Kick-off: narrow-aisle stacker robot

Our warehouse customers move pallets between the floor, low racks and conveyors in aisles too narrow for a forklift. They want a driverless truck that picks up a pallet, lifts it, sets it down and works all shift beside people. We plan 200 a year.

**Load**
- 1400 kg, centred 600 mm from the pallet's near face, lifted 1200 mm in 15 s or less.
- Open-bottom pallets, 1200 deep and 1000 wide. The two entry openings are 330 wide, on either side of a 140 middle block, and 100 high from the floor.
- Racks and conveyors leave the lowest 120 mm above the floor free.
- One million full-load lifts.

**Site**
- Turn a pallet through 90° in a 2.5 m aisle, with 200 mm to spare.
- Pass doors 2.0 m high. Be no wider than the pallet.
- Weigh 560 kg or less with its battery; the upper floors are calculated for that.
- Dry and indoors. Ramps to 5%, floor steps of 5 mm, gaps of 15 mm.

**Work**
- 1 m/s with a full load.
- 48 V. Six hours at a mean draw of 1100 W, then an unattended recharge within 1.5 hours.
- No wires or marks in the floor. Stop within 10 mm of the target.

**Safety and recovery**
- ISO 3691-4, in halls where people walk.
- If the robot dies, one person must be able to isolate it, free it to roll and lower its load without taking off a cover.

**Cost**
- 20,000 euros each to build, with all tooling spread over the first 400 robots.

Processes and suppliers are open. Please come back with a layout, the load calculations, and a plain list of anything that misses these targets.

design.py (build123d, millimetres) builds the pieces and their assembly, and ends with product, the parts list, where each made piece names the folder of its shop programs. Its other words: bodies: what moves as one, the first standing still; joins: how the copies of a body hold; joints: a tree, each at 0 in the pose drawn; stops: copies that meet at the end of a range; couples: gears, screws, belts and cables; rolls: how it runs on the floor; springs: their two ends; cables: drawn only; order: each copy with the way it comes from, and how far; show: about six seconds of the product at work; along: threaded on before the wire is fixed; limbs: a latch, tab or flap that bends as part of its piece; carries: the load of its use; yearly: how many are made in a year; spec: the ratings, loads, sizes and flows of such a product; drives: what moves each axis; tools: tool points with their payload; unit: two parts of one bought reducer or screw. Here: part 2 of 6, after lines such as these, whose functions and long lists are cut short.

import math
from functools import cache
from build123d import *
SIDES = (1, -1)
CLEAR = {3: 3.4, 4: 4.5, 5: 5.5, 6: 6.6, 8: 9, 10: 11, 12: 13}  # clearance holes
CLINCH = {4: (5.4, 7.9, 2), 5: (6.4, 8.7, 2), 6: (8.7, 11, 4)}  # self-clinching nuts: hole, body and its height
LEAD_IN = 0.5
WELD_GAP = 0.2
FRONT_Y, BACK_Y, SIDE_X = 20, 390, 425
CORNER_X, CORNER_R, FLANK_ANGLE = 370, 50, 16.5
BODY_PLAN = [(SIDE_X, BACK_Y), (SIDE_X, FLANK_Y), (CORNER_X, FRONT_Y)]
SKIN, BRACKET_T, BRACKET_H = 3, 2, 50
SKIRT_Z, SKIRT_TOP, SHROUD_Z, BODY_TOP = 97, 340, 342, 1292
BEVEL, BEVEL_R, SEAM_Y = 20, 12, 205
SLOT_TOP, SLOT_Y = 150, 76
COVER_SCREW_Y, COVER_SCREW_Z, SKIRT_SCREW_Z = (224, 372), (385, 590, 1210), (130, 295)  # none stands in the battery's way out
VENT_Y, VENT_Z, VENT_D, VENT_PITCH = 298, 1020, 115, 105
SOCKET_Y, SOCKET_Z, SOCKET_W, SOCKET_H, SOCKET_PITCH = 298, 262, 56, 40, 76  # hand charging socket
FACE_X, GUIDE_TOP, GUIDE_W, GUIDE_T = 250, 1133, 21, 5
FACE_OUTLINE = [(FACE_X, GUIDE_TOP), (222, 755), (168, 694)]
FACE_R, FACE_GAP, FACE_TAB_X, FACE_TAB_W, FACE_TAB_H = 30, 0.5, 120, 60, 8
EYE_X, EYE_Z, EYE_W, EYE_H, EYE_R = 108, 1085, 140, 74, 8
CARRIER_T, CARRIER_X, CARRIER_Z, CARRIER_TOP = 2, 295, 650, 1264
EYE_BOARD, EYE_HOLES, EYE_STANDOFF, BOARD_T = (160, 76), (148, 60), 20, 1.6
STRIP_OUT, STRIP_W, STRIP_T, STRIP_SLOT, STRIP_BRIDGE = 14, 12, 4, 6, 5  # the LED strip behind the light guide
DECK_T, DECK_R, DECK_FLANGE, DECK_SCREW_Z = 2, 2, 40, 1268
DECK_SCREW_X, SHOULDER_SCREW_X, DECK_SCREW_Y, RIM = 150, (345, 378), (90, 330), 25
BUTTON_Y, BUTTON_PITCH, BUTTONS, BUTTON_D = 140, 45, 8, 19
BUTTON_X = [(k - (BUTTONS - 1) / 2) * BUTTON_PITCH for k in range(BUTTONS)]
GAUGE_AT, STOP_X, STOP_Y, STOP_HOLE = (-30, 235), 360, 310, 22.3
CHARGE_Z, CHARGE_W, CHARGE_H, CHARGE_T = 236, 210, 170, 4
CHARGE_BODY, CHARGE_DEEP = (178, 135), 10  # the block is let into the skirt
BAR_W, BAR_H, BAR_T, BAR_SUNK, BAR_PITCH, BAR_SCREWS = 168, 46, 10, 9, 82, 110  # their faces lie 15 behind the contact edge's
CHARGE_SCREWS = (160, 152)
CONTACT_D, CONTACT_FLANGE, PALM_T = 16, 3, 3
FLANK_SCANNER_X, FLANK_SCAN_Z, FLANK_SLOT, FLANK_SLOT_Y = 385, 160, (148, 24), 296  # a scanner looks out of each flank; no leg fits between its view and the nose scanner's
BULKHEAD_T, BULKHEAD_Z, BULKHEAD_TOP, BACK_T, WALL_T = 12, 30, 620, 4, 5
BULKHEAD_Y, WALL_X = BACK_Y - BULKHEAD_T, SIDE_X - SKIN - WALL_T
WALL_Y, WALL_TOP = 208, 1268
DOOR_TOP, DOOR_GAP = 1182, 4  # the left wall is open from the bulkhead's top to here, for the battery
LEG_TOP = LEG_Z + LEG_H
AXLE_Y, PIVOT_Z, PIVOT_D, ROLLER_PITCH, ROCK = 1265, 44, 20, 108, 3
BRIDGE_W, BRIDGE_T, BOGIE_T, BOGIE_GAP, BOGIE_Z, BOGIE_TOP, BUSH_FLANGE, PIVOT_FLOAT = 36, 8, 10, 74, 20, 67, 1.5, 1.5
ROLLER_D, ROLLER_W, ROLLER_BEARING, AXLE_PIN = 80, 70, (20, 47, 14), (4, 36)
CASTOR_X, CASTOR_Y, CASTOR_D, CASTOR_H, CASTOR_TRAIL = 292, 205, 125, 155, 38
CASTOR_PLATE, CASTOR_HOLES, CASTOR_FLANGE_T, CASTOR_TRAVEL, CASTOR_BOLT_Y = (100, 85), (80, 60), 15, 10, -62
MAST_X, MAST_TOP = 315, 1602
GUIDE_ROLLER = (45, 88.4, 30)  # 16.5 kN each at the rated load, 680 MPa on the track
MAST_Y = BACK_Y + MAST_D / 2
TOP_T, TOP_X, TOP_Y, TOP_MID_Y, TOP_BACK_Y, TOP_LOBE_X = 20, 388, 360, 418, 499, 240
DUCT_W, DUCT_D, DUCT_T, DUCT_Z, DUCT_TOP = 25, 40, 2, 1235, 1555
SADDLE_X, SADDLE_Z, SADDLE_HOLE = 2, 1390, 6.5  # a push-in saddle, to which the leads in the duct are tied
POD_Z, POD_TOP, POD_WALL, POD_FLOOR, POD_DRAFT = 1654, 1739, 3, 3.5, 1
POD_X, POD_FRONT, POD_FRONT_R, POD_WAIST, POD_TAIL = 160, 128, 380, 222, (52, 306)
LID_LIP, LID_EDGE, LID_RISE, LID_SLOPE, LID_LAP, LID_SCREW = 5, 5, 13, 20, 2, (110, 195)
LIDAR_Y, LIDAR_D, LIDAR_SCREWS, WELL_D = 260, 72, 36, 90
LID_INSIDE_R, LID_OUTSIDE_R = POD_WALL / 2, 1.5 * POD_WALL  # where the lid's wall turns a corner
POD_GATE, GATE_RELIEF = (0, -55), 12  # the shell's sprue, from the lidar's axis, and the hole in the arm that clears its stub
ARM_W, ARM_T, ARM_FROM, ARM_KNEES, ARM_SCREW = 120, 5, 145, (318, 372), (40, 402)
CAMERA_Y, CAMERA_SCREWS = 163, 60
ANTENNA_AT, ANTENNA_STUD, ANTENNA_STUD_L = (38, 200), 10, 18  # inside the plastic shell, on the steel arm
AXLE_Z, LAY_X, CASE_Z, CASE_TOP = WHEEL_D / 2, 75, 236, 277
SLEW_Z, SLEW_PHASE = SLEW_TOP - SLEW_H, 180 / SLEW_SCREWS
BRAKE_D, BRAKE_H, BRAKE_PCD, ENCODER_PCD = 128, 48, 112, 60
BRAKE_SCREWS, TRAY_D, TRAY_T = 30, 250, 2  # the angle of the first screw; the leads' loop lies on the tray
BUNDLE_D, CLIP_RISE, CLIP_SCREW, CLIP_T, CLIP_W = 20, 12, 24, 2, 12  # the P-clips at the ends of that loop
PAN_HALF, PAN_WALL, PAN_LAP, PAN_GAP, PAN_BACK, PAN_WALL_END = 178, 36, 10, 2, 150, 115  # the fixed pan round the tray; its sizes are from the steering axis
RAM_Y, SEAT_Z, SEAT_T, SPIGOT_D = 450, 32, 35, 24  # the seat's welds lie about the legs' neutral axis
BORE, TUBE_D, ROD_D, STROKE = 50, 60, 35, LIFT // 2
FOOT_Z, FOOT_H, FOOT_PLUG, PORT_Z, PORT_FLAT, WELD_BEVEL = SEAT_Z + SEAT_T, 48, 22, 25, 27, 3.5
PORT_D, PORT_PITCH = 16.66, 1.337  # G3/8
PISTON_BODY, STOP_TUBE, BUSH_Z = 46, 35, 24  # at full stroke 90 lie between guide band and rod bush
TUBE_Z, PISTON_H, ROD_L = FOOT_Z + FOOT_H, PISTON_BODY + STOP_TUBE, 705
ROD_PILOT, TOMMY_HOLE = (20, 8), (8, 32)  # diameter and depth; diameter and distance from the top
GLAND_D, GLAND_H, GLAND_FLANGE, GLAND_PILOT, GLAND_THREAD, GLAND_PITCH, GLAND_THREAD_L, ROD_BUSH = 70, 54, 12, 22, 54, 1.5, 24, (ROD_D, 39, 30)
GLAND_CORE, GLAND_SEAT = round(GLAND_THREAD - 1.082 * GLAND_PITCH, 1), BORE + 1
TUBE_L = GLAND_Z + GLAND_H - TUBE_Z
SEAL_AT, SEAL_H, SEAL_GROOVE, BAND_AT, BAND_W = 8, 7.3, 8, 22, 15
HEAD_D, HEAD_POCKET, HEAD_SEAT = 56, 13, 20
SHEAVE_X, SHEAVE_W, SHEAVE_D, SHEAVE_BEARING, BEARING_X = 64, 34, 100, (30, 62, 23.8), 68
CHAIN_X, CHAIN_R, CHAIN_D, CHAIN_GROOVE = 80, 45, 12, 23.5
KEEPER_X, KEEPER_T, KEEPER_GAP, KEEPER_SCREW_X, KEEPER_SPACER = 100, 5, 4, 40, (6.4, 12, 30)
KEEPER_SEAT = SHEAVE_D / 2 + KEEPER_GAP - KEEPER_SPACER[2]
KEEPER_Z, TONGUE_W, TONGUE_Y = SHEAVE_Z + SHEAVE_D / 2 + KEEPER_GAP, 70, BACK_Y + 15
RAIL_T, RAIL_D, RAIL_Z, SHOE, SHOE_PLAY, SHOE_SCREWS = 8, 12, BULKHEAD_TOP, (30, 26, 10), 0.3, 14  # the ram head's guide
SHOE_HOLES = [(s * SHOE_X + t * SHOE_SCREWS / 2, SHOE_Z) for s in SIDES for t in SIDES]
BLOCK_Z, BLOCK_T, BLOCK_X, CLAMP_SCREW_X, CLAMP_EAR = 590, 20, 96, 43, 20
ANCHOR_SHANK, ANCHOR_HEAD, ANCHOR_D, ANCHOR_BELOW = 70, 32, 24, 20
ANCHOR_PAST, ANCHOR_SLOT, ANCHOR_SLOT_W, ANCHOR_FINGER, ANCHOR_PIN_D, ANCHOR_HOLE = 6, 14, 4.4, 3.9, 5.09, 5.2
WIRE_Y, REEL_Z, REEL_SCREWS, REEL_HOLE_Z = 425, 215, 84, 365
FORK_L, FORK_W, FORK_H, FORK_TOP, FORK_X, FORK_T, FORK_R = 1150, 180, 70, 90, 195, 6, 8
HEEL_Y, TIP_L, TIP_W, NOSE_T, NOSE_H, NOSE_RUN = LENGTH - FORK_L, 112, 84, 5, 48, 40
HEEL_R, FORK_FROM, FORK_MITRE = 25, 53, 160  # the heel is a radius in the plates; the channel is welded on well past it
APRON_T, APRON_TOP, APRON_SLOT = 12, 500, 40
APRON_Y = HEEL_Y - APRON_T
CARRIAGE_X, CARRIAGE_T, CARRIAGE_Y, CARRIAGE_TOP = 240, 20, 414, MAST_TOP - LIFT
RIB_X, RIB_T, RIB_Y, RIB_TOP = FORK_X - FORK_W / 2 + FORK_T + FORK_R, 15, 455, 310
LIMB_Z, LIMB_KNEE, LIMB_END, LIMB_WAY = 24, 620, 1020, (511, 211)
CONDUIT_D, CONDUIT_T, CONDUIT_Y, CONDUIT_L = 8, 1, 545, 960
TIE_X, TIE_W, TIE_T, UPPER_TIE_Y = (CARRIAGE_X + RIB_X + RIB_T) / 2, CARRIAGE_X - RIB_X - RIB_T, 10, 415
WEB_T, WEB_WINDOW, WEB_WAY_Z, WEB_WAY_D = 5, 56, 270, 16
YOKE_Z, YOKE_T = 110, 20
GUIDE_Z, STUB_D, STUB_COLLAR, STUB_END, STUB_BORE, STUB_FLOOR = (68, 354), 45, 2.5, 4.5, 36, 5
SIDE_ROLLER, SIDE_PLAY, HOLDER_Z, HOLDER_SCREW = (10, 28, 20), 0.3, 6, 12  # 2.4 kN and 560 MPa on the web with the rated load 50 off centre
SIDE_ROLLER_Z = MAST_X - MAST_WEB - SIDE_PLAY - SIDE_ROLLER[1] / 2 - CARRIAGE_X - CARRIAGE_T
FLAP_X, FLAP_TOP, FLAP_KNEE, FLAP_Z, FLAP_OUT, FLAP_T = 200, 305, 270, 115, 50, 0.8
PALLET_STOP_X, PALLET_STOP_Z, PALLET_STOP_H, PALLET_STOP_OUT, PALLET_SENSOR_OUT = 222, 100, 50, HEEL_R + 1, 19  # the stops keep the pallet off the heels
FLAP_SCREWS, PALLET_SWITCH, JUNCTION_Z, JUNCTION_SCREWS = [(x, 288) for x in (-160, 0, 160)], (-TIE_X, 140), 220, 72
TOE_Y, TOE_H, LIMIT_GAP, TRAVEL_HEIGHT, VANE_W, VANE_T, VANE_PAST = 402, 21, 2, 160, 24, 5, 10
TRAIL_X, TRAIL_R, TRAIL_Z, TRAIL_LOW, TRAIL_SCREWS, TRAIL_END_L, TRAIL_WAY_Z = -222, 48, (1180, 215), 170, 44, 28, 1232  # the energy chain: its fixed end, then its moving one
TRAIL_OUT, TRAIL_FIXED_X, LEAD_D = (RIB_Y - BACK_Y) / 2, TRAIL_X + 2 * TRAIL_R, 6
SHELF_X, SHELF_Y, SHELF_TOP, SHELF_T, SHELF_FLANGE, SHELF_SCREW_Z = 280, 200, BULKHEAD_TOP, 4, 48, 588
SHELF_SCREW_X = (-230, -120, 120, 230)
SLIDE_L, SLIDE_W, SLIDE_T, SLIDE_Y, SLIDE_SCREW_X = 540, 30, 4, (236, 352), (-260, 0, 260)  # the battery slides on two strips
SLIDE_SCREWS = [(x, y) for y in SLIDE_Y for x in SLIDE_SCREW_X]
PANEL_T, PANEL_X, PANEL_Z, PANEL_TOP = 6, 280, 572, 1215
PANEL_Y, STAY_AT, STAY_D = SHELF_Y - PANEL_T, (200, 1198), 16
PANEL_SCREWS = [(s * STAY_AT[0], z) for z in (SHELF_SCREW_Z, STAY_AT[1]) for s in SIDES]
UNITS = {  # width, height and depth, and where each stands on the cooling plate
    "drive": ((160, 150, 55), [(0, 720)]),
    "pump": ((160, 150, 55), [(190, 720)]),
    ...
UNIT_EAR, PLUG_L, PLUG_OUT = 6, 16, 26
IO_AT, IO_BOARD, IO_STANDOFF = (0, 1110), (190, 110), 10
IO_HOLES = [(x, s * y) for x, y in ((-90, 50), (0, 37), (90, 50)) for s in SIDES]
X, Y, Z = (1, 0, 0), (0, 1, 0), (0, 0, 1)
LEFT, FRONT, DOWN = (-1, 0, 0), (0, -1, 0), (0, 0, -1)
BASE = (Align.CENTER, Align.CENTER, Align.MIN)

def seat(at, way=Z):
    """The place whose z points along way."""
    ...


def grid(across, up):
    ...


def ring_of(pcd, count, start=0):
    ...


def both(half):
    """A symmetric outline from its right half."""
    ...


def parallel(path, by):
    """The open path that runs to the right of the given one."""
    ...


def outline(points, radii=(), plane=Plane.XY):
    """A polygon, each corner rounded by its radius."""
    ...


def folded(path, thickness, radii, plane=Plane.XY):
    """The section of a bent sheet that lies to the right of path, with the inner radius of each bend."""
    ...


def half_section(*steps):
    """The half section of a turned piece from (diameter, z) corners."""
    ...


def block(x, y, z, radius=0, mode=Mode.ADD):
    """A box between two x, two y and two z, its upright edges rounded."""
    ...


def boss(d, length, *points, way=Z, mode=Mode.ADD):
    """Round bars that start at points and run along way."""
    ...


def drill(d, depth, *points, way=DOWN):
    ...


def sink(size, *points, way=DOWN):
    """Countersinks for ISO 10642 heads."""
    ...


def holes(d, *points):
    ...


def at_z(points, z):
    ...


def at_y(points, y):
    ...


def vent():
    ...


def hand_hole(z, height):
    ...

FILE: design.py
# ---- Lift cylinder and reeving


def make_cylinder_foot():
    plug_d, top = BORE - WELD_GAP, FOOT_H + FOOT_PLUG
    with BuildPart() as foot:
        revolve(half_section((0, -18), (SPIGOT_D - 2, -18), (SPIGOT_D, -17), (SPIGOT_D, 0), (TUBE_D, 0), (TUBE_D, FOOT_H - WELD_BEVEL), (TUBE_D - 2 * WELD_BEVEL, FOOT_H), (plug_d, FOOT_H), (plug_d, top - 1), (plug_d - 2, top),
                             (BORE - 10, top), (BORE - 10, top - 3), (10, top - 3), (10, PORT_Z - 5), (0, PORT_Z - 8)))  # the recess lets the oil under the seated piston
        block((PORT_FLAT, TUBE_D), (-TUBE_D, TUBE_D), (PORT_Z - 15, PORT_Z + 15), mode=Mode.SUBTRACT)
        drill(PORT_D, 13, (PORT_FLAT, 0, PORT_Z), way=LEFT)
        drill(15.3, 18, (PORT_FLAT, 0, PORT_Z), way=LEFT)
        drill(8, PORT_FLAT, (PORT_FLAT, 0, PORT_Z), way=LEFT)
    return foot.part


def make_cylinder_tube():  # from tube that is sold honed to H8; its one weld fills a V, 30 under the seal's lowest place
    relief, thread, nose = GLAND_THREAD + 0.4, TUBE_L - GLAND_THREAD_L, TUBE_L - GLAND_H
    with BuildPart() as tube:
        revolve(half_section((BORE, 0), (TUBE_D - 2 * WELD_BEVEL, 0), (TUBE_D, WELD_BEVEL), (TUBE_D, TUBE_L), (GLAND_THREAD, TUBE_L), (GLAND_THREAD, thread), (relief, thread), (relief, thread - 4),
                             (GLAND_CORE, thread - 4), (GLAND_SEAT, thread - 8), (GLAND_SEAT, nose - 1), (BORE, nose - 4)))  # the seal enters over two lead-ins
        drill(3, 5, (TUBE_D / 2, 0, thread - 2), way=LEFT)  # breather
    return tube.part


def make_cylinder_gland():  # its nose centres it in a seat that is bored true to the honed bore; the wiper's housing is 43 x 5 with an opening of 40
    pilot, (_, bush, length), top, thread = GLAND_SEAT - 0.04, ROD_BUSH, GLAND_H + GLAND_FLANGE, GLAND_H - GLAND_THREAD_L + 1
    with BuildPart() as gland:
        revolve(half_section((bush + 1, 0), (pilot - 2, 0), (pilot, 1), (pilot, thread - 2), (GLAND_THREAD, thread), (GLAND_THREAD, GLAND_H - 4), (GLAND_THREAD - 3, GLAND_H - 4), (GLAND_THREAD - 3, GLAND_H),
                             (GLAND_D, GLAND_H), (GLAND_D, top - 1), (GLAND_D - 2, top), (ROD_D + 5, top), (ROD_D + 5, top - 2), (ROD_D + 8, top - 2), (ROD_D + 8, top - 7), (ROD_D + 1, top - 7),
                             (ROD_D + 1, BUSH_Z + length), (bush, BUSH_Z + length), (bush, BUSH_Z), (bush + 1, BUSH_Z - 1)))
        block((BORE / 2 - 1, BORE), (-10, 10), (0, GLAND_PILOT + 3), mode=Mode.SUBTRACT)  # lets the air past the nose to the breather
        drill(5.5, 6, *at_z(ring_of(57, 2), top))  # for a pin spanner
    return gland.part


def make_piston():  # its pilot centres it in the rod, and its long hub is the stop tube
    d, seal, band = BORE - 0.4, BORE - 10, BORE - 3
    pilot, neck, stud = ROD_PILOT[0] - 0.03, PISTON_H + ROD_PILOT[1] - 1, PISTON_H + 32
    with BuildPart() as piston:
        revolve(half_section((0, 0), (d - 2, 0), (d, 1), (d, SEAL_AT), (seal, SEAL_AT), (seal, SEAL_AT + SEAL_GROOVE), (d, SEAL_AT + SEAL_GROOVE), (d, BAND_AT), (band, BAND_AT), (band, BAND_AT + BAND_W), (d, BAND_AT + BAND_W),
                             (d, PISTON_BODY - 1), (band, PISTON_BODY), (band, PISTON_H - LEAD_IN), (band - 1, PISTON_H), (pilot, PISTON_H), (pilot, neck - LEAD_IN), (pilot - 1, neck), (13, neck), (13, neck + 5), (16, neck + 5), (16, stud - 1.5), (13, stud), (0, stud)))
        drill(5.5, 6, *at_z(ring_of(26, 2), 0), way=Z)  # for a pin spanner
    return piston.part


def make_cylinder_rod():  # hard-chromed bar, faced at both ends; the wiper goes on over the lead-in
    (pilot, deep), (tommy, below) = ROD_PILOT, TOMMY_HOLE
    with BuildPart() as rod:
        revolve(half_section((0, deep), (pilot, deep), (pilot, LEAD_IN), (pilot + 1, 0), (ROD_D - 1, 0), (ROD_D, LEAD_IN), (ROD_D, ROD_L - 3), (ROD_D - 2, ROD_L), (0, ROD_L)))
        drill(16, 36, way=Z)
        drill(10, 22, (0, 0, ROD_L))
        drill(tommy, ROD_D, (ROD_D / 2, 0, ROD_L - below), way=LEFT)  # a bar holds the rod here while the piston is tightened
    return rod.part


def make_cylinder_clamp():
    with BuildPart() as clamp:
        with BuildSketch():
            add(outline(both([(CLAMP_SCREW_X + 12, 1), (CLAMP_SCREW_X + 12, CLAMP_EAR), (35, CLAMP_EAR), (20, 40)]), [0, 3, 2, 20, 20, 2, 3, 0]))
            holes(TUBE_D, (0, 0))
        extrude(amount=BLOCK_T)
        drill(CLEAR[8], CLAMP_EAR, *[(s * CLAMP_SCREW_X, CLAMP_EAR, BLOCK_T / 2) for s in SIDES], way=FRONT)
    return clamp.part


def make_crosshead():  # the rod enters from -y
    d, clip = SHEAVE_BEARING[0] + 0.01, BEARING_X + SHEAVE_BEARING[2]  # grooves for DIN 471 30 x 1.5
    end = [(HEAD_D, SHEAVE_X - 5), (HEAD_D - 4, SHEAVE_X - 3), (38, SHEAVE_X - 3), (38, BEARING_X), (d, BEARING_X), (d, clip), (28.6, clip), (28.6, clip + 1.6), (d, clip + 1.6), (d, clip + 4), (d - 2, clip + 5), (0, clip + 5)]
    with BuildPart() as head:
        revolve(half_section(*end, *[(a, -z) for a, z in reversed(end)]))
        drill(ROD_D + 0.1, HEAD_D, (0, -HEAD_POCKET, 0), way=FRONT)
        drill(18, HEAD_D, (0, HEAD_SEAT, 0), way=Y)
        drill(CLEAR[10], HEAD_D, (0, HEAD_D / 2, 0), way=FRONT)
        seats = [(0, KEEPER_SEAT, s * KEEPER_SCREW_X) for s in SIDES]
        drill(KEEPER_SPACER[1] + 0.5, HEAD_D, *seats, way=Y)
        drill(6, 13, *seats, way=FRONT)
    return head.part


def make_chain_keeper():  # a slack chain can't rise past it; its tongue carries the shoes that keep the crosshead from turning; z = 0 on its top face
    front, top, bend = TONGUE_Y - RAM_Y, KEEPER_Z + KEEPER_T, 8
    with BuildPart() as keeper:
        with BuildSketch():
            add(outline(both([(KEEPER_X, front + bend + KEEPER_T + 4), (KEEPER_X, 30)]), [8] * 4))
            holes(CLEAR[6], *[(s * KEEPER_SCREW_X, 0) for s in SIDES])
        extrude(amount=-KEEPER_T)
        flange([(-TONGUE_W / 2, front), (TONGUE_W / 2, front)], Y, KEEPER_T, bend, top - RAIL_Z)
        drill(4, KEEPER_T, *[(x, front, z - top) for x, z in SHOE_HOLES], way=Y)
    return keeper.part


def make_ram_shoe():  # one on each side of the rail
    screws = [(s * SHOE_SCREWS / 2, 0, SHOE[2]) for s in SIDES]
    with BuildPart() as shoe:
        with BuildSketch():
            RectangleRounded(*SHOE[:2], 3)
        extrude(amount=SHOE[2])
        drill(CLEAR[4], SHOE[2], *screws)
        sink(4, *screws)
    return shoe.part


def make_sheave():
    bore, shoulder, half = SHEAVE_BEARING[1] - 0.02, BEARING_X - SHEAVE_X, CHAIN_GROOVE / 2
    clip, chain, tread = shoulder + SHEAVE_BEARING[2], CHAIN_X - SHEAVE_X, 2 * CHAIN_R - CHAIN_D  # groove for DIN 472 62 x 2
    with BuildPart() as sheave:
        revolve(half_section((bore - 6, 0), (SHEAVE_D - 2, 0), (SHEAVE_D, 1), (SHEAVE_D, chain - half), (tread, chain - half), (tread, chain + half), (SHEAVE_D, chain + half), (SHEAVE_D, SHEAVE_W - 1), (SHEAVE_D - 2, SHEAVE_W),
                             (bore + 2, SHEAVE_W), (bore, SHEAVE_W - 1), (bore, clip + 2.15), (65, clip + 2.15), (65, clip), (bore, clip), (bore, shoulder), (bore - 6, shoulder)))
    return sheave.part


ANCHOR_TOP = ANCHOR_SHANK + ANCHOR_HEAD
ANCHOR_OUTLINE = [(9.6, 0), (12, 1.2), (12, ANCHOR_SHANK), (ANCHOR_D - 2, ANCHOR_SHANK), (ANCHOR_D, ANCHOR_SHANK + 1), (ANCHOR_D, ANCHOR_TOP - 1), (ANCHOR_D - 2, ANCHOR_TOP)]


def make_chain_anchor():
    with BuildPart() as anchor:
        revolve(half_section((0, 3.5), (4, 0), *ANCHOR_OUTLINE, (0, ANCHOR_TOP)))  # with a centre hole
        with Locations(*[(s * (ANCHOR_FINGER + ANCHOR_SLOT_W) / 2, 0, ANCHOR_TOP - ANCHOR_SLOT) for s in SIDES]):
            Box(ANCHOR_SLOT_W, ANCHOR_D, ANCHOR_SLOT, align=BASE, mode=Mode.SUBTRACT)
        drill(ANCHOR_HOLE, ANCHOR_D, (ANCHOR_D / 2, 0, ANCHOR_TOP - ANCHOR_PAST), way=LEFT)
    return anchor.part


# ---- Carriage


FLANGE_END = FORK_L - TIP_L - NOSE_RUN


def tip_path(inset=0, start=FLANGE_END):
    return parallel(both([(-FORK_W / 2, start), (-FORK_W / 2, FORK_L - TIP_L), (-TIP_W / 2, FORK_L)]), inset)


def make_fork():  # its origin is on the top face at the heel; the flanges run in gradually, and end on the nose
    half, bend = FORK_W / 2, FORK_R + FORK_T
    with BuildPart() as fork:
        extrude(folded(both([(-half, -FORK_H), (-half, 0)]), FORK_T, [FORK_R] * 2, Plane.XZ.offset(-FORK_FROM)), amount=FORK_FROM - FLANGE_END)
        extrude(outline([(bend + 4 - half, FLANGE_END), *tip_path(NOSE_T / 2, FLANGE_END + NOSE_RUN / 2), (half - bend - 4, FLANGE_END)], [0, 10, 10, 12, 12, 10, 10]), amount=-FORK_T)
        for end, run, depth in ((FORK_FROM, FORK_MITRE, bend + 10), (FLANGE_END, -200, FORK_T + NOSE_H)):
            extrude(outline([(end + run, -FORK_H), (end, -FORK_H), (end, -depth)], plane=Plane.YZ), amount=half, both=True, mode=Mode.SUBTRACT)
    return fork.part


def make_fork_nose():  # it is butt-welded to the fork's flanges and dressed flush, so that a pallet's block slides from one to the other
    with BuildPart() as nose:
        extrude(folded(tip_path(), NOSE_T, [8] * 4), amount=-NOSE_H)
        drill(12, NOSE_T, (0, FORK_L, -NOSE_H / 2), way=FRONT)
    return nose.part


def make_fork_conduit():
    with BuildPart() as tube:
        boss(CONDUIT_D, CONDUIT_L)
        drill(CONDUIT_D - 2 * CONDUIT_T, CONDUIT_L, way=Z)
    return tube.part


def hockey_stick(upper, radii):
    """The outline of a plate that stands at the apron, rounds the heel and runs on inside the fork."""
    under, step = FORK_TOP - FORK_T, HEEL_Y + FORK_FROM
    limb = [(LIMB_KNEE, LIMB_Z), (LIMB_END, under - 22), (LIMB_END, under), (step, under), (step, FORK_TOP), (HEEL_Y, FORK_TOP)]
    return outline(limb + upper, [200, 6, 0, 0, 0, HEEL_R, *radii])


def make_carriage_side():
    toe = [(CARRIAGE_Y, LIMB_Z + TOE_H), (TOE_Y, LIMB_Z + TOE_H), (TOE_Y, LIMB_Z)]
    with BuildPart() as plate:
        with BuildSketch(Plane.YZ):
            add(hockey_stick([(HEEL_Y, CARRIAGE_TOP), (CARRIAGE_Y, CARRIAGE_TOP), *toe], [0, 4, 4, 2, 2]))
            holes(STUB_D + WELD_GAP, *[(MAST_Y, z) for z in GUIDE_Z])
        extrude(amount=CARRIAGE_T / 2, both=True)
    return plate.part


def make_carriage_rib():  # its heel passes through a slot in the apron
    slot = FORK_TOP + APRON_SLOT
    with BuildPart() as plate:
        with BuildSketch(Plane.YZ):
            add(hockey_stick([(HEEL_Y, slot), (APRON_Y, slot), (APRON_Y, RIB_TOP), (RIB_Y, RIB_TOP), (RIB_Y, LIMB_Z)], [0, 0, 0, 4, 10]))
            with Locations((LIMB_WAY[0] - 5, LIMB_WAY[1])):
                SlotOverall(44, 22, rotation=90, mode=Mode.SUBTRACT)
        extrude(amount=RIB_T / 2, both=True)
    return plate.part


def make_carriage_web():  # closes side, rib and apron to a box, so that the rib takes half the fork's moment; the pallet sensor is reached through it
    trail = -TRAIL_X - TIE_X
    with BuildPart() as web:
        with BuildSketch(Plane.XZ):
            Polygon(*both([(TIE_W / 2, FORK_TOP), (TIE_W / 2, RIB_TOP - TIE_T)]), align=None)
            holes(WEB_WINDOW, (0, PALLET_SWITCH[1]))
            holes(WEB_WAY_D, (trail, WEB_WAY_Z))
            holes(4, *[(trail, TRAIL_Z[1] + s * TRAIL_SCREWS / 2) for s in SIDES])
        extrude(amount=WEB_T / 2, both=True)
    return web.part


def make_lower_tie():  # carries the fork's top on through the heel, and rests on the leg when the forks are down
    with BuildPart() as tie:
        block((-TIE_W / 2, TIE_W / 2), (RIB_Y - HEEL_Y, FORK_FROM), (0, FORK_TOP - LEG_TOP))
    return tie.part


def make_upper_tie():
    half, depth = TIE_W / 2, APRON_Y - UPPER_TIE_Y
    with BuildPart() as tie:
        with BuildSketch():
            add(outline(both([(half, 0), (half, RIB_Y - APRON_Y), (18, -depth)]), [0, 0, 10, 10]))
            holes(5, (0, WIRE_Y - APRON_Y))
        extrude(amount=TIE_T)
    return tie.part


def make_yoke():  # takes the chains, and passes round the cylinder
    front, notch = RAM_Y + CHAIN_R - 25 - APRON_Y, CLAMP_SCREW_X + 17
    with BuildPart() as yoke:
        with BuildSketch():
            add(outline(both([(RIB_X, 0), (RIB_X, front), (notch, front), (notch, -24)]), [0, 0, 6, 10, 10, 6]))
            holes(CLEAR[12], *[(s * CHAIN_X, RAM_Y + CHAIN_R - APRON_Y) for s in SIDES])
        extrude(amount=YOKE_T)
    return yoke.part


def make_apron():
    with BuildPart() as plate:
        with BuildSketch(Plane.XZ):
            add(outline(both([(CARRIAGE_X, FORK_TOP), (CARRIAGE_X, APRON_TOP)]), [0, 40, 40]))
            with Locations(*[(s * (RIB_X + RIB_T / 2), FORK_TOP) for s in SIDES]):
                Rectangle(RIB_T + WELD_GAP, 2 * APRON_SLOT, mode=Mode.SUBTRACT)
            with Locations((0, 400)):
                RectangleRounded(400, 130, 30, mode=Mode.SUBTRACT)
            holes(5, *FLAP_SCREWS)
            holes(4, *[(0, JUNCTION_Z + s * JUNCTION_SCREWS / 2) for s in SIDES])
            holes(18, PALLET_SWITCH)
        extrude(amount=-APRON_T)
    return plate.part


def make_roller_stub():  # z = 0 on the carriage side's outer face; from inside the carriage a set screw moves the side roller out, and a second screw locks it
    d, clip = GUIDE_ROLLER[0] - 0.03, STUB_COLLAR + GUIDE_ROLLER[2]  # the roller slides on; groove for DIN 471 45 x 1.75
    end, collar, groove, lock = clip + STUB_END, 54, 42.5, (0, HOLDER_SCREW, -CARRIAGE_T)
    with BuildPart() as stub:
        revolve(half_section((8, -CARRIAGE_T), (STUB_D - 6, -CARRIAGE_T), (STUB_D, 3 - CARRIAGE_T), (STUB_D, 0), (collar, 0), (collar, STUB_COLLAR), (d, STUB_COLLAR), (d, clip), (groove, clip), (groove, clip + 1.85), (d, clip + 1.85),
                             (d, end - LEAD_IN), (d - 1, end), (STUB_BORE + 1, end), (STUB_BORE, end - LEAD_IN), (STUB_BORE, STUB_FLOOR), (8, STUB_FLOOR)))
        drill(CLEAR[5], CARRIAGE_T + STUB_FLOOR, lock, way=Z)
        sink(5, lock, way=Z)
    return stub.part


def make_height_vane():
    with BuildPart() as vane:
        with BuildSketch(Plane.XZ):
            RectangleRounded(VANE_W, TRAVEL_HEIGHT + VANE_PAST, 2, align=(Align.CENTER, Align.MIN))
        extrude(amount=VANE_T)
    return vane.part


def make_pallet_stop():
    with BuildPart() as stop:
        extrude(outline([(0, 0), (PALLET_STOP_OUT, 0), (PALLET_STOP_OUT, PALLET_STOP_H), (0, PALLET_STOP_H)], [0, 5, 5], Plane.YZ), amount=CARRIAGE_T / 2, both=True)
    return stop.part


def make_pallet_flap():  # a leaf spring; the pallet sensor sees it when the pallet is within 10 of its stops
    with BuildPart() as flap:
        extrude(folded([(FLAP_OUT, FLAP_Z), (0, FLAP_KNEE), (0, FLAP_TOP)], FLAP_T, [6], Plane.YZ), amount=FLAP_X, both=True)
        drill(CLEAR[5], FLAP_T, *at_y(FLAP_SCREWS, 0), way=Y)
    return flap.part


# ---- Battery shelf and cooling plate


def flange(edge, inward, thickness, radius, height):
    """A flange that is folded down along edge, two points on z = 0 at its outer face."""
    a, b = Vector(edge[0]), Vector(edge[1])
    plane = Plane(a, x_dir=inward, z_dir=Vector(inward).cross(Vector(Z)))
    extrude(folded([(0, -height), (0, 0), (radius + thickness + 4, 0)], thickness, [radius], plane), amount=(b - a).length, dir=b - a)


def make_battery_shelf():  # its origin is on its top face at the bulkhead
    front, bend, deep = SHELF_Y - BULKHEAD_Y, 2 * SHELF_T, 80
    flat, low = SHELF_X - bend, SHELF_SCREW_Z - SHELF_TOP
    with BuildPart() as shelf:
        block((-flat, flat), (front + bend, -bend), (-SHELF_T, 0))
        flange([(4 - flat, 0), (flat - 4, 0)], FRONT, SHELF_T, SHELF_T, SHELF_FLANGE)
        for s in SIDES:
            flange([(s * (STAY_AT[0] - 12), front), (s * (STAY_AT[0] + 12), front)], Y, SHELF_T, SHELF_T, SHELF_FLANGE)
            flange([(s * SHELF_X, front + bend + 4), (s * SHELF_X, -bend - 4)], (-s, 0, 0), SHELF_T, SHELF_T, deep)
            block(sorted((s * SHELF_X, s * (SHELF_X - SHELF_T))), (-bend - 4, 0), (-deep, -30))  # bears on the bulkhead
        drill(CLEAR[8], SHELF_T, *[(x, 0, low) for x in SHELF_SCREW_X], way=FRONT)
        drill(CLINCH[6][0], SHELF_T, *[(s * STAY_AT[0], front, low) for s in SIDES], way=Y)
        drill(4, SHELF_T, *[(x, y - BULKHEAD_Y, 0) for x, y in SLIDE_SCREWS])
    return shelf.part


def make_slide_strip():
    screws = [(x, 0, SLIDE_T) for x in SLIDE_SCREW_X]
    with BuildPart() as strip:
        with BuildSketch():
            RectangleRounded(SLIDE_L, SLIDE_W, 8)
        extrude(amount=SLIDE_T)
        drill(CLEAR[4], SLIDE_T, *screws)
        sink(4, *screws)
    return strip.part


def unit_holes(kind):
    """Where a unit's screws stand on its foot plate."""
    w, h, _ = UNITS[kind][0]
    corners = grid(w - 2 * UNIT_EAR, h - 2 * UNIT_EAR)
    return corners if w > 120 else corners[::3]


UNIT_SCREWS = [(x + a, z + b) for kind, (_, places) in UNITS.items() for x, z in places for a, b in unit_holes(kind)]
IO_SCREWS = [(IO_AT[0] + a, IO_AT[1] + b) for a, b in IO_HOLES]


def make_cooling_plate():
    half = [(PANEL_X, PANEL_TOP), (PANEL_X, PANEL_Z), (PAN_HALF + 8, PANEL_Z), (PAN_HALF - 8, SHELF_TOP)]
    with BuildPart() as plate:
        with BuildSketch(Plane.XZ):
            add(outline(both(half), [10] * 8))
            holes(CLEAR[6], *PANEL_SCREWS)
            holes(4, *UNIT_SCREWS)
            holes(3, *IO_SCREWS)
        extrude(amount=-PANEL_T)
    return plate.part


def make_plate_stay():
    length = BACK_Y - BACK_T - SHELF_Y
    with BuildPart() as stay:
        boss(STAY_D, length)
        drill(6, 14, way=Z)
        drill(6, 14, (0, 0, length))
    return stay.part


def circuit_board(size, screws):
    with BuildPart() as board:
        with BuildSketch():
            RectangleRounded(*size, 3)
            holes(3.2, *screws)
        extrude(amount=BOARD_T)
    return board.part


def make_io_board():
    return circuit_board(IO_BOARD, IO_HOLES)


def make_eye_board():
    return circuit_board(EYE_BOARD, grid(*EYE_HOLES))


# ---- Covers


def make_skirt():
    with BuildPart() as skirt:
        extrude(folded(both(BODY_PLAN), SKIN, [SKIN + 1, CORNER_R - SKIN, CORNER_R - SKIN, SKIN + 1], Plane.XY.offset(SKIRT_Z)), amount=SKIRT_TOP - SKIRT_Z)
        flank = Vector(math.sin(math.radians(FLANK_ANGLE)), math.cos(math.radians(FLANK_ANGLE)))
        end = Vector(CORNER_X, FRONT_Y) + flank * ((SLOT_Y - FRONT_Y) / flank.Y)
        out = Vector(flank.Y, -flank.X) * 10
        extrude(outline(both([((end - out).X, (end - out).Y), ((end + out).X, (end + out).Y), (SIDE_X, 0)])), amount=SLOT_TOP, mode=Mode.SUBTRACT)  # the scanner's slot
        with BuildSketch(Plane.XZ.offset(-FRONT_Y)):
            with Locations((0, CHARGE_Z)):
                RectangleRounded(CHARGE_BODY[0] + 1, CHARGE_BODY[1] + 1, 8.5)
                with GridLocations(*CHARGE_SCREWS, 2, 2):
                    Circle(CLINCH[5][0] / 2)
        extrude(amount=-SKIN, mode=Mode.SUBTRACT)
        for s in SIDES:
            screws = [(s * SIDE_X, y, z) for y in COVER_SCREW_Y for z in SKIRT_SCREW_Z]
            drill(CLEAR[4], SKIN, *screws, way=(-s, 0, 0))
            sink(4, *screws, way=(-s, 0, 0))
        with BuildSketch(Plane.YZ.offset(-SIDE_X)):
            with Locations((SOCKET_Y, SOCKET_Z)):
                RectangleRounded(SOCKET_W + 2, SOCKET_H + 2, 4)
        extrude(amount=SKIN, mode=Mode.SUBTRACT)
        with BuildSketch(Plane.YZ):  # for the flanks' scanners
            with Locations((FLANK_SLOT_Y, FLANK_SCAN_Z)):
                RectangleRounded(*FLANK_SLOT, 4)
        extrude(amount=SIDE_X, both=True, mode=Mode.SUBTRACT)
    return skirt.part


def shroud_body(inset, bottom, top, back):
    """The shroud's form, inset from its outside: the plan, with a bevel round the top."""
    edge = (CORNER_X + (back + 20 - FRONT_Y) * math.tan(math.radians(FLANK_ANGLE)), back + 20)
    knee = BODY_TOP - BEVEL - inset * math.tan(math.pi / 8)
    with BuildPart() as body:
        extrude(outline(parallel(both([edge, BODY_PLAN[2]]), inset), [0, CORNER_R - inset, CORNER_R - inset], Plane.XY.offset(bottom)), amount=top - bottom)
        chamfer(body.edges().group_by(Axis.Z)[-1].sort_by(Axis.Y)[:-1], top - knee)
        fillet(body.edges().filter_by_position(Axis.Z, knee - 0.1, knee + 0.1).filter_by(lambda e: e.center().Y < back), BEVEL_R - inset)
        split(bisect_by=Plane.XZ.offset(-back))
    return body.part

def face_outline(out, top):
    """The lower part of the face, grown by out, up to the height top."""
    path = parallel(both(FACE_OUTLINE), -out)
    lean = (path[0][0] - path[1][0]) / (path[0][1] - path[1][1])
    x = path[0][0] + lean * (top - path[0][1])
    return [(x, top), *path[1:-1], (-x, top)]


def shroud_window():
    """The cut-out for the face and the light guide, as (x, z) corners with their radii."""
    step, lower = GUIDE_TOP + FACE_GAP, face_outline(GUIDE_W + FACE_GAP, GUIDE_TOP + FACE_GAP)
    upper = [(FACE_X + 1, BODY_TOP + 10), (FACE_X + 1, step)]
    return [*upper, *lower, *both(upper)[2:]], [0, 0, 4, *[FACE_R + GUIDE_W + FACE_GAP] * 4, 4, 0, 0]


def face_tabs(out, mode):
    """The two tabs by which the face reaches into the light guide, grown by out."""
    with Locations(*[(s * FACE_TAB_X, FACE_OUTLINE[-1][1]) for s in SIDES]):
        RectangleRounded(FACE_TAB_W + 2 * out, 2 * (FACE_TAB_H + out), 4 + out, mode=mode)


def face_band(near, far):
    """The U that lies between two distances from the face."""
    return outline(face_outline(far, GUIDE_TOP) + face_outline(near, GUIDE_TOP)[::-1], [3.5, *[FACE_R + far] * 4, 3.5, 0, *[FACE_R + near] * 4])


def make_shroud():
    with BuildPart() as shroud:
        add(shroud_body(0, SHROUD_Z, BODY_TOP, SEAM_Y))
        add(shroud_body(SKIN, SHROUD_Z - 5, BODY_TOP + 5, SEAM_Y + 5), mode=Mode.SUBTRACT)
        extrude(outline(*shroud_window(), Plane.XZ), amount=-FRONT_Y - 2 * BEVEL, mode=Mode.SUBTRACT)
    return shroud.part


def make_shroud_bracket():
    inside = parallel(BODY_PLAN, SKIN)
    slope = math.tan(math.radians(FLANK_ANGLE))
    knee = inside[1][1] - (inside[1][0] - WALL_X) / slope
    with BuildPart() as bracket:
        extrude(folded([(WALL_X, COVER_SCREW_Y[0] + 14), (WALL_X, knee), (WALL_X - 60 * slope, knee - 60)], BRACKET_T, [BRACKET_T]), amount=BRACKET_H / 2, both=True)
        drill(CLINCH[4][0], BRACKET_T, (WALL_X, COVER_SCREW_Y[0], 0), way=LEFT)
    return bracket.part


def make_side_panel():  # its origin is on its outer face, in the middle of its width
    half, middle = (BACK_Y - SEAM_Y - 1) / 2, (BACK_Y + SEAM_Y + 1) / 2
    screws = [(0, y - middle, z) for y in COVER_SCREW_Y for z in COVER_SCREW_Z]
    with BuildPart() as panel:
        extrude(folded([(-BEVEL, BODY_TOP), (0, BODY_TOP - BEVEL), (0, SHROUD_Z)], SKIN, [BEVEL_R - SKIN], Plane.XZ), amount=half, both=True)
        drill(CLEAR[4], SKIN, *screws, way=LEFT)
        sink(4, *screws, way=LEFT)
        with BuildSketch(Plane.YZ):
            with Locations((VENT_Y - middle, VENT_Z)), GridLocations(0, 12, 1, 8):  # vents
                SlotOverall(84, 6)
        extrude(amount=-SKIN, mode=Mode.SUBTRACT)
    return panel.part


def make_battery_door():  # it fills the left wall's opening, stiffens the side panel, and comes away with it
    low, high, back = SHELF_TOP + DOOR_GAP, DOOR_TOP - DOOR_GAP, BACK_Y - DOOR_GAP
    with BuildPart() as door:
        with BuildSketch(Plane.YZ):
            add(outline([(WALL_Y + 2, low), (back, low), (back, high), (WALL_Y + 2, high)], [5] * 4))
            vent()
            hand_hole(790, 240)
        extrude(amount=WALL_T / 2, both=True)
    return door.part


def make_face_pane():
    top = [(FACE_X, BODY_TOP - DECK_T)]
    with BuildPart() as face:
        with BuildSketch(Plane.XZ):
            add(outline(both(top + FACE_OUTLINE), [0, 0, *[FACE_R] * 4]))
            face_tabs(0, Mode.ADD)
            with Locations(*[(s * EYE_X, EYE_Z) for s in SIDES]):
                RectangleRounded(EYE_W + FACE_GAP, EYE_H + FACE_GAP, EYE_R, mode=Mode.SUBTRACT)
        extrude(amount=SKIN)
    return face.part


def make_eye():
    with BuildPart() as eye:
        with BuildSketch(Plane.XZ):
            RectangleRounded(EYE_W, EYE_H, EYE_R)
        extrude(amount=SKIN)
    return eye.part


def make_light_guide():  # opal acrylic, lit from behind along its whole length
    with BuildPart() as guide:
        with BuildSketch(Plane.XZ):
            add(face_band(FACE_GAP, GUIDE_W))
            face_tabs(FACE_GAP, Mode.SUBTRACT)
        extrude(amount=GUIDE_T)
    return guide.part


def make_face_carrier():  # the LED strip shines through its U of slots
    with BuildSketch() as slots:
        add(face_band(STRIP_OUT - STRIP_SLOT / 2, STRIP_OUT + STRIP_SLOT / 2))
        with Locations(*[(0, z) for z in (FACE_OUTLINE[1][1] + 30, GUIDE_TOP)]):
            Rectangle(2 * CARRIER_X, STRIP_BRIDGE, mode=Mode.SUBTRACT)
        with Locations(*[(s * FACE_TAB_X, FACE_OUTLINE[-1][1]) for s in SIDES]):
            Rectangle(STRIP_BRIDGE, 2 * GUIDE_W, mode=Mode.SUBTRACT)
    with BuildPart() as plate:
        with BuildSketch(Plane.XZ):
            add(outline(both([(CARRIER_X, CARRIER_TOP), (CARRIER_X - 20, CARRIER_Z)]), [10, 60, 60, 10]))
            with Locations(*[(s * EYE_X, EYE_Z) for s in SIDES]):
                RectangleRounded(EYE_W - 12, EYE_H - 12, 4, mode=Mode.SUBTRACT)
                holes(4.2, *grid(*EYE_HOLES))
            add(slots.sketch, mode=Mode.SUBTRACT)
            with Locations((0, 870)):
                RectangleRounded(340, 240, 30, mode=Mode.SUBTRACT)
        extrude(amount=-CARRIER_T)
    return plate.part


def make_deck():
    back, bend, low = BACK_Y - BACK_T, DECK_R + DECK_T, DECK_SCREW_Z - BODY_TOP
    flat, start = FACE_X - bend, FRONT_Y + 16
    with BuildPart() as deck:
        extrude(outline(both([(flat, back - bend), (flat, start), (flat - 2, start), (flat - 2, start - 3), (FACE_X, start - 3), (FACE_X, FRONT_Y)])), amount=-DECK_T)
        flange([(4 - flat, back), (flat - 4, back)], FRONT, DECK_T, DECK_R, DECK_FLANGE)
        for s in SIDES:
            flange([(s * FACE_X, start), (s * FACE_X, back - bend - 4)], (-s, 0, 0), DECK_T, DECK_R, DECK_FLANGE)
            drill(CLEAR[5], DECK_T, *[(s * FACE_X, y, low) for y in DECK_SCREW_Y], way=(-s, 0, 0))
        drill(CLINCH[5][0], DECK_T, *[(s * DECK_SCREW_X, back, low) for s in SIDES], way=FRONT)
        drill(BUTTON_D + 0.3, DECK_T, *[(x, BUTTON_Y, 0) for x in BUTTON_X], (*GAUGE_AT, 0))
    return deck.part


def make_right_shoulder():
    back, bend, low = BACK_Y - BACK_T, DECK_R + DECK_T, DECK_SCREW_Z - BODY_TOP
    side, knee, corner, _ = parallel([*BODY_PLAN, (0, FRONT_Y)], RIM)
    with BuildPart() as shoulder:
        extrude(outline([(FACE_X + bend, back - bend), (side[0], back - bend), knee, corner, (FACE_X + bend, corner[1])], [0, 0, 20, CORNER_R - RIM]), amount=-DECK_T)
        flange([(FACE_X, corner[1] + 6), (FACE_X, back - bend - 4)], X, DECK_T, DECK_R, DECK_FLANGE)
        flange([(FACE_X + bend + 4, back), (side[0] - 6, back)], FRONT, DECK_T, DECK_R, DECK_FLANGE)
        drill(CLINCH[5][0], DECK_T, *[(FACE_X, y, low) for y in DECK_SCREW_Y], way=X)
        drill(CLINCH[5][0], DECK_T, *[(x, back, low) for x in SHOULDER_SCREW_X], way=FRONT)
        drill(STOP_HOLE, DECK_T, (STOP_X, STOP_Y, 0))
    return shoulder.part


def make_left_shoulder():
    right = make_right_shoulder()
    with BuildPart() as shoulder:
        mirror(right, Plane.YZ)
    return shoulder.part


def make_charging_block():  # z = 0 on the skirt's face
    bars, screws = [(0, s * BAR_PITCH / 2) for s in SIDES], at_z(grid(*CHARGE_SCREWS), CHARGE_T)
    with BuildPart() as insulator:
        with BuildSketch():
            RectangleRounded(CHARGE_W, CHARGE_H, 8)
        extrude(amount=CHARGE_T)
        with BuildSketch():
            RectangleRounded(*CHARGE_BODY, 8)
        extrude(amount=-CHARGE_DEEP)
        with BuildSketch(Plane.XY.offset(CHARGE_T)):
            with Locations(*bars):
                RectangleRounded(BAR_W + 0.5, BAR_H + 0.5, 5.25)
        extrude(amount=-BAR_SUNK, mode=Mode.SUBTRACT)
        drill(CONTACT_D, CHARGE_DEEP, *at_z(grid(BAR_SCREWS, BAR_PITCH), 0))
        drill(CLEAR[5], CHARGE_T, *screws)
        sink(5, *screws)
    return insulator.part


def make_charging_bar():
    screws = [(s * BAR_SCREWS / 2, 0, BAR_T) for s in SIDES]
    with BuildPart() as bar:
        with BuildSketch():
            RectangleRounded(BAR_W, BAR_H, 5)
        extrude(amount=BAR_T)
        drill(CLEAR[8], BAR_T, *screws)
        sink(8, *screws)
    return bar.part


def make_contact_bush():  # takes the current and the screw's force through the insulator
    body, floor = CONTACT_D - 0.2, CHARGE_DEEP + CHARGE_T - BAR_SUNK
    with BuildPart() as bush:
        revolve(half_section((8.5, -CONTACT_FLANGE), (22, -CONTACT_FLANGE), (22, 0), (body, 0), (body, floor - LEAD_IN), (body - 1, floor), (8.5, floor)))
    return bush.part


# ---- Lidar pod; the origin of shell and lid is on the lidar's axis


def pod_plan(inset, z):
    half = [(POD_X, POD_FRONT - 20), (POD_X, POD_WAIST), POD_TAIL]
    with BuildSketch() as plan:
        add(outline([(x, y - LIDAR_Y) for x, y in parallel(both(half), -inset)]))
        with Locations((0, POD_FRONT + POD_FRONT_R - LIDAR_Y)):
            Circle(POD_FRONT_R - inset, mode=Mode.INTERSECT)
        fillet(plan.vertices(), 34 - inset)
    return Pos(0, 0, z) * plan.face()


LID_SCREWS = [(s * LID_SCREW[0], LID_SCREW[1] - LIDAR_Y) for s in SIDES]
POD_H = POD_TOP - POD_Z
POD_RIM, LID_TOP = POD_H + LID_LAP, LID_EDGE + LID_RISE


def drafted(d, points, z, length, angle=POD_DRAFT, mode=Mode.ADD):
    """Round posts of diameter d at z, that widen along length; a negative angle narrows them."""
    wide = d + 2 * abs(length) * math.tan(math.radians(angle))
    with Locations(*[seat(p, Z if length > 0 else DOWN) for p in at_z(points, z)]):
        Cone(d / 2, wide / 2, abs(length), align=BASE, mode=mode)


def pod_hollow():
    """The room in the shell, round the two columns that carry the lid."""
    with BuildPart() as room:
        extrude(pod_plan(POD_WALL, POD_RIM), amount=POD_RIM - POD_FLOOR, dir=DOWN, taper=POD_DRAFT)
        fillet(room.edges().group_by(Axis.Z)[0], 3)
        drafted(15, LID_SCREWS, POD_RIM, -POD_RIM, mode=Mode.SUBTRACT)
        fillet([edge for root in room.faces().sort_by(Axis.Z)[0].inner_wires() for edge in root.edges()], 1)
    return room.part


def make_pod_shell():
    with BuildPart() as shell:
        extrude(pod_plan(0, POD_RIM), amount=POD_RIM, dir=DOWN, taper=POD_DRAFT)
        fillet(shell.edges().group_by(Axis.Z)[0], 6)
        add(pod_hollow(), mode=Mode.SUBTRACT)
        drafted(10, LID_SCREWS, POD_RIM - POD_WALL, -POD_RIM, mode=Mode.SUBTRACT)
        drill(CLEAR[4], POD_WALL, *at_z(LID_SCREWS, POD_RIM))
        drill(CLEAR[5], POD_FLOOR, *at_z(grid(LIDAR_SCREWS, LIDAR_SCREWS), 0), way=Z)
        drill(CLEAR[4], POD_FLOOR, *[(s * CAMERA_SCREWS / 2, CAMERA_Y - LIDAR_Y, 0) for s in SIDES], way=Z)
        drafted(22, [(0, 0)], 0, POD_FLOOR, -POD_DRAFT, Mode.SUBTRACT)
        drafted(CLEAR[ANTENNA_STUD], [(ANTENNA_AT[0], ANTENNA_AT[1] - LIDAR_Y)], 0, POD_FLOOR, -POD_DRAFT, Mode.SUBTRACT)
    return shell.part


def lid_notch(grown, floor, radius):
    """The recess round the lidar, open toward the mast."""
    with BuildPart() as notch:
        with BuildSketch(Plane.XY.offset(floor)):
            with Locations((0, WELL_D / 2)):
                SlotCenterToCenter(WELL_D, WELL_D + 2 * grown, rotation=90)
        extrude(amount=LID_TOP, taper=-3)
        fillet(notch.edges().group_by(Axis.Z)[0], radius)
    return notch.part


def lid_hollow():
    knee = LID_EDGE - 2
    with BuildPart() as room:
        extrude(pod_plan(POD_WALL - LID_LIP, 0), amount=knee, dir=Z)
        loft([pod_plan(POD_WALL - LID_LIP, knee), pod_plan(LID_SLOPE + 1, LID_TOP - POD_WALL)], ruled=True)
        add(lid_notch(POD_WALL, LID_LAP, LID_OUTSIDE_R), mode=Mode.SUBTRACT)
        fillet(room.edges(Select.NEW).filter_by_position(Axis.Z, knee, LID_TOP), LID_INSIDE_R)
    return room.part


def make_pod_lid():
    with BuildPart() as lid:
        loft([pod_plan(-LID_LIP, 0), pod_plan(0.2 - LID_LIP, LID_EDGE), pod_plan(LID_SLOPE, LID_TOP)], ruled=True)
        add(lid_notch(0, LID_EDGE, LID_INSIDE_R), mode=Mode.SUBTRACT)
        fillet(lid.edges(Select.NEW), LID_OUTSIDE_R)
        add(lid_hollow(), mode=Mode.SUBTRACT)
        drafted(9.4, LID_SCREWS, LID_LAP, LID_TOP - LID_LAP - 1)
        fillet(lid.edges(Select.NEW), 1)
        drafted(5, LID_SCREWS, LID_LAP, LID_TOP - LID_LAP - POD_WALL, -0.5, Mode.SUBTRACT)  # for heat-set inserts
        drill(LIDAR_D + 1, LID_EDGE, way=Z)
    return lid.part


def make_pod_arm():
    foot = MAST_TOP + TOP_T + ARM_T
    path = [(ARM_FROM, POD_Z), (ARM_KNEES[0], POD_Z), (ARM_KNEES[1], foot), (TOP_MID_Y, foot)]
    with BuildPart() as arm:
        extrude(folded([(y - LIDAR_Y, z - POD_Z) for y, z in path], ARM_T, [6, 6], Plane.YZ), amount=ARM_W / 2, both=True)
        drill(CLEAR[5], ARM_T, *at_z(grid(LIDAR_SCREWS, LIDAR_SCREWS), 0))
        drill(CLEAR[4], ARM_T, *[(s * CAMERA_SCREWS / 2, CAMERA_Y - LIDAR_Y, 0) for s in SIDES])
        drill(22, ARM_T)
        drill(GATE_RELIEF, ARM_T, (*POD_GATE, 0))
        drill(CLEAR[ANTENNA_STUD], ARM_T, (ANTENNA_AT[0], ANTENNA_AT[1] - LIDAR_Y, 0))
        drill(CLEAR[6], ARM_T, *[(s * ARM_SCREW[0], ARM_SCREW[1] - LIDAR_Y, foot - POD_Z) for s in SIDES])
    return arm.part


# ---- Standard parts

KEY_AF = {3: 2.5, 4: 3, 5: 4, 6: 5, 8: 6, 10: 8}


def screw(d, length, head, key):
    """A screw from its head's half section, with a hexagon socket."""
    top = max(z for _, z in head)
    with BuildPart() as part:
        revolve(half_section((0, -length), (d - 1, -length), (d, 0.5 - length), *head, (0, top)))
        with BuildSketch(Plane.XY.offset(top)):
            RegularPolygon(key / 2, 6, major_radius=False)
        extrude(amount=-0.4 * d, mode=Mode.SUBTRACT)
    return part.part


@cache
def cap_screw(d, length):  # ISO 4762
    head = {3: 5.5, 4: 7, 5: 8.5, 6: 10, 8: 13, 10: 16}[d]
    return screw(d, length, [(d, 0), (head, 0), (head, 0.9 * d), (head - 0.2 * d, d)], KEY_AF[d])


@cache
def button_screw(d, length):  # ISO 7380
    head = {4: 7.6, 5: 9.5, 6: 10.5, 8: 14}[d]
    return screw(d, length, [(d, 0), (head, 0), (head, 0.08 * d), (0.9 * head, 0.24 * d), (0.68 * head, 0.44 * d), (0.45 * head, 0.55 * d)], 0.6 * d)


@cache
def sunk_screw(d, length):  # ISO 10642
    return screw(d, length, [(d, -0.62 * d), (2.24 * d, 0)], 0.6 * d)


def set_screw(d, length):  # ISO 4026
    return screw(d, length, [(d, 0)], d / 2)


@cache
def nut(d, across, height):
    with BuildPart() as part:
        with BuildSketch():
            RegularPolygon(across / 2, 6, major_radius=False)
            holes(d, (0, 0))
        extrude(amount=height)
    return part.part


@cache
def ring(bore, outside, width):
    with BuildPart() as part:
        boss(outside, width)
        drill(bore, width, way=Z)
    return part.part


@cache
def turned(*steps):
    with BuildPart() as part:
        revolve(half_section(*steps))
    return part.part


@cache
def circlip(groove, width, thickness):
    """DIN 471 in a groove of that diameter; DIN 472 if width is negative."""
    middle = groove / 2 + width / 2
    with BuildPart() as clip:
        with BuildSketch():
            Circle(max(groove / 2, groove / 2 + width))
            with Locations(*[(s * 4.5, -middle - width / 4) for s in SIDES]):
                Circle(0.7 * abs(width))
            Circle(min(groove / 2, groove / 2 + width) if width > 0 else groove / 2, mode=Mode.SUBTRACT if width > 0 else Mode.INTERSECT)
            if width < 0:
                holes(groove + 2 * width, (0, 0))
            Rectangle(4, groove, align=(Align.CENTER, Align.MAX), mode=Mode.SUBTRACT)
        extrude(amount=thickness)
    return clip.part


def inner_ring(size):
    bore, outside, width = size
    return ring(bore, bore + 0.32 * (outside - bore), width)


def outer_ring(size):
    bore, outside, width = size
    return ring(bore + 0.32 * (outside - bore) + 0.5, outside, width)


def dowel(d, length):  # ISO 8734
    return turned((0, 0), (d - 1, 0), (d, 0.5), (d, length - 0.5), (d - 1, length), (0, length))


def make_anchor_pin():  # z = 0 under its head
    with BuildPart() as pin:
        revolve(half_section((0, -2), (8, -2), (8, 0), (ANCHOR_PIN_D, 0), (ANCHOR_PIN_D, ANCHOR_D + 3.5), (ANCHOR_PIN_D - 1, ANCHOR_D + 4), (0, ANCHOR_D + 4)))
        drill(1.6, 8, (-4, 0, ANCHOR_D + 1), way=X)
    return pin.part


def make_split_pin():  # ISO 1234, along x, with its legs spread
    reach = ANCHOR_PIN_D / 2 + 0.1
    with BuildPart() as pin:
        boss(1.5, 2 * reach + 1, (-reach - 0.5, 0, 0), way=X)
        boss(3.2, 1.4, (-reach - 1.6, 0, -0.7))
        block((reach, reach + 0.7), (-4, 4), (-0.7, 0.7))
        drill(1.6, 1.4, (-reach - 1.6, 0, 0.7))
    return pin.part


def make_insert():
    return turned((4, -8), (5, -8), (5, 0), (4, 0))


def clinch_nut(d):
    shank, body, height = CLINCH[d]
    return turned((d, -0.9), (shank, -0.9), (shank, 0), (body, 0), (body, height), (d, height))


def grommet(hole, wall):  # z = 0 on the wall's far face
    bore, lip, barb = hole - 6, hole + 6, hole + 1.4
    return turned((bore + 2, -2), (hole - 1, -2), (barb, -0.5), (barb, 0), (hole, 0), (hole, wall), (lip, wall), (lip, wall + 2), (bore + 2, wall + 2), (bore, wall + 1), (bore, -1))


def make_duct_saddle():  # z = 0 on the duct's face
    stem, barb = SADDLE_HOLE - 0.1, SADDLE_HOLE + 0.8
    return turned((0, -DUCT_T - 3), (stem - 2, -DUCT_T - 3), (barb, -DUCT_T), (stem, -DUCT_T), (stem, 0), (12, 0), (11, 1.5), (6, 2.5), (0, 2.5))


def make_lead_clip():  # the leads run along y, and the screw stands at -x
    with BuildPart() as clip:
        block((-CLIP_SCREW - 6, 0), (-CLIP_W / 2, CLIP_W / 2), (0, CLIP_T), 2)
        boss(2 * CLIP_RISE, CLIP_W, (0, -CLIP_W / 2, CLIP_RISE), way=Y)
        drill(BUNDLE_D, CLIP_W, (0, -CLIP_W / 2, CLIP_RISE), way=Y)
        drill(6.4, CLIP_T, (-CLIP_SCREW, 0, CLIP_T))
    return clip.part


def make_energy_chain_end():  # z = 0 on the wall; the lead runs along y, and is gripped in it
    half = TRAIL_END_L / 2
    with BuildPart() as bracket:
        block((-12, 12), (-TRAIL_SCREWS / 2 - 6, TRAIL_SCREWS / 2 + 6), (0, 4), 3)
        block((-12, 12), (-half, half), (4, TRAIL_OUT + 12), 2)
        drill(LEAD_D, TRAIL_END_L, (0, -half, TRAIL_OUT), way=Y)
        drill(CLEAR[4], 4, *[(0, s * TRAIL_SCREWS / 2, 4) for s in SIDES])
    return bracket.part


def make_board_standoff():
    with BuildPart() as standoff:
        add(nut(3, 5.5, IO_STANDOFF))
        boss(3, 3)
        boss(3, 6, way=DOWN)
    return standoff.part


# ---- Running gear as bought


def make_side_roller_holder():  # in the stub's coordinates; its axle lies along x
    axle, outside, width = SIDE_ROLLER
    d, top, floor = STUB_BORE - 0.1, STUB_COLLAR + GUIDE_ROLLER[2] + STUB_END, SIDE_ROLLER_Z - outside / 2 - 0.5
    with BuildPart() as holder:
        revolve(half_section((0, HOLDER_Z), (d - 1, HOLDER_Z), (d, HOLDER_Z + LEAD_IN), (d, top), (0, top)))
        block((-width / 2 - 0.2, width / 2 + 0.2), (-d, d), (floor, top), mode=Mode.SUBTRACT)
        boss(axle, width + 1, (-width / 2 - 0.5, 0, SIDE_ROLLER_Z), way=X)
        drill(5, floor - HOLDER_Z, (0, HOLDER_SCREW, floor))
    return holder.part


def make_bogie_bush():
    bore = PIVOT_D + 0.03
    return turned((bore, -BOGIE_T), (PIVOT_D + 3, -BOGIE_T), (PIVOT_D + 3, 0), (30, 0), (30, BUSH_FLANGE), (bore, BUSH_FLANGE))


def make_roller_hub():
    bearing, half, inner = ROLLER_BEARING[1] - 0.02, ROLLER_W / 2, ROLLER_W / 2 - ROLLER_BEARING[2]
    return turned((bearing, -half), (58, -half), (58, half), (bearing, half), (bearing, inner), (41, inner), (41, -inner), (bearing, -inner))


def make_roller_tyre():
    half = ROLLER_W / 2
    return turned((58, -half), (ROLLER_D - 6, -half), (ROLLER_D, 3 - half), (ROLLER_D, half - 3), (ROLLER_D - 6, half), (58, half))


CASTOR_AXLE = (0, CASTOR_TRAIL, CASTOR_D / 2 - CASTOR_H)


def make_castor_plate():
    with BuildPart() as plate:
        with BuildSketch():
            RectangleRounded(*CASTOR_PLATE, 8)
            holes(CLEAR[8], *grid(*CASTOR_HOLES))
        extrude(amount=-4)
        revolve(half_section((0, -4), (50, -4), (60, -9), (12, -9), (12, -18.2), (20, -18.2), (16, -21), (0, -21)))  # upper race and king pin
    return plate.part


def make_castor_fork():
    _, y, z = CASTOR_AXLE
    with BuildPart() as fork:
        extrude(folded(both([(-29.5, z - 14), (-29.5, -14)]), 4, [4, 4], Plane.XZ), amount=70, both=True)
        extrude(outline([(-32, -14), (-32, -28), (y - 10, z - 14), (y + 18, z - 14), (32, -14)], [0, 6, 10, 12], Plane.YZ), amount=40, both=True, mode=Mode.INTERSECT)
        boss(60, 4.9, (0, 0, -14))
        drill(12.2, 10, (0, 0, -9))
        boss(10, 67, (-33.5, y, z), way=X)
        for s in SIDES:
            boss(17, 4, (s * 29.5, y, z), way=(s, 0, 0))
    return fork.part


def make_castor_wheel():
    half = [(10.2, 25.3), (24, 25.3), (24, 12), (96, 12), (100, 25), (CASTOR_D - 10, 25), (CASTOR_D, 20)]
    return turned(*half, *[(d, -z) for d, z in reversed(half)])


# ---- Drive unit as bought, with its origin on the floor under the steering axis

ON_AXLE = seat((0, 0, AXLE_Z), X)
WHEEL_BEARINGS = ((14, 1), (115, -1))  # where each taper roller bearing's back lies, and the way that it faces
SPIGOT_TOP, HELICAL_Z, HUB_X = SLEW_Z + 10, 244, -12
CLIP_AT = Vector(ring_of(BRAKE_PCD, 3, BRAKE_SCREWS)[1]) - Vector(CLIP_SCREW, 0)  # under a brake screw
MOTOR_PLUG, BRAKE_LEAD, BRAKE_RELEASE, ENCODER_PLUG, ENCODER_H = (CLIP_AT.X, -22, 70), (-28, -56, 26), (-20, -68, 17), (-22, -8, 20), 28
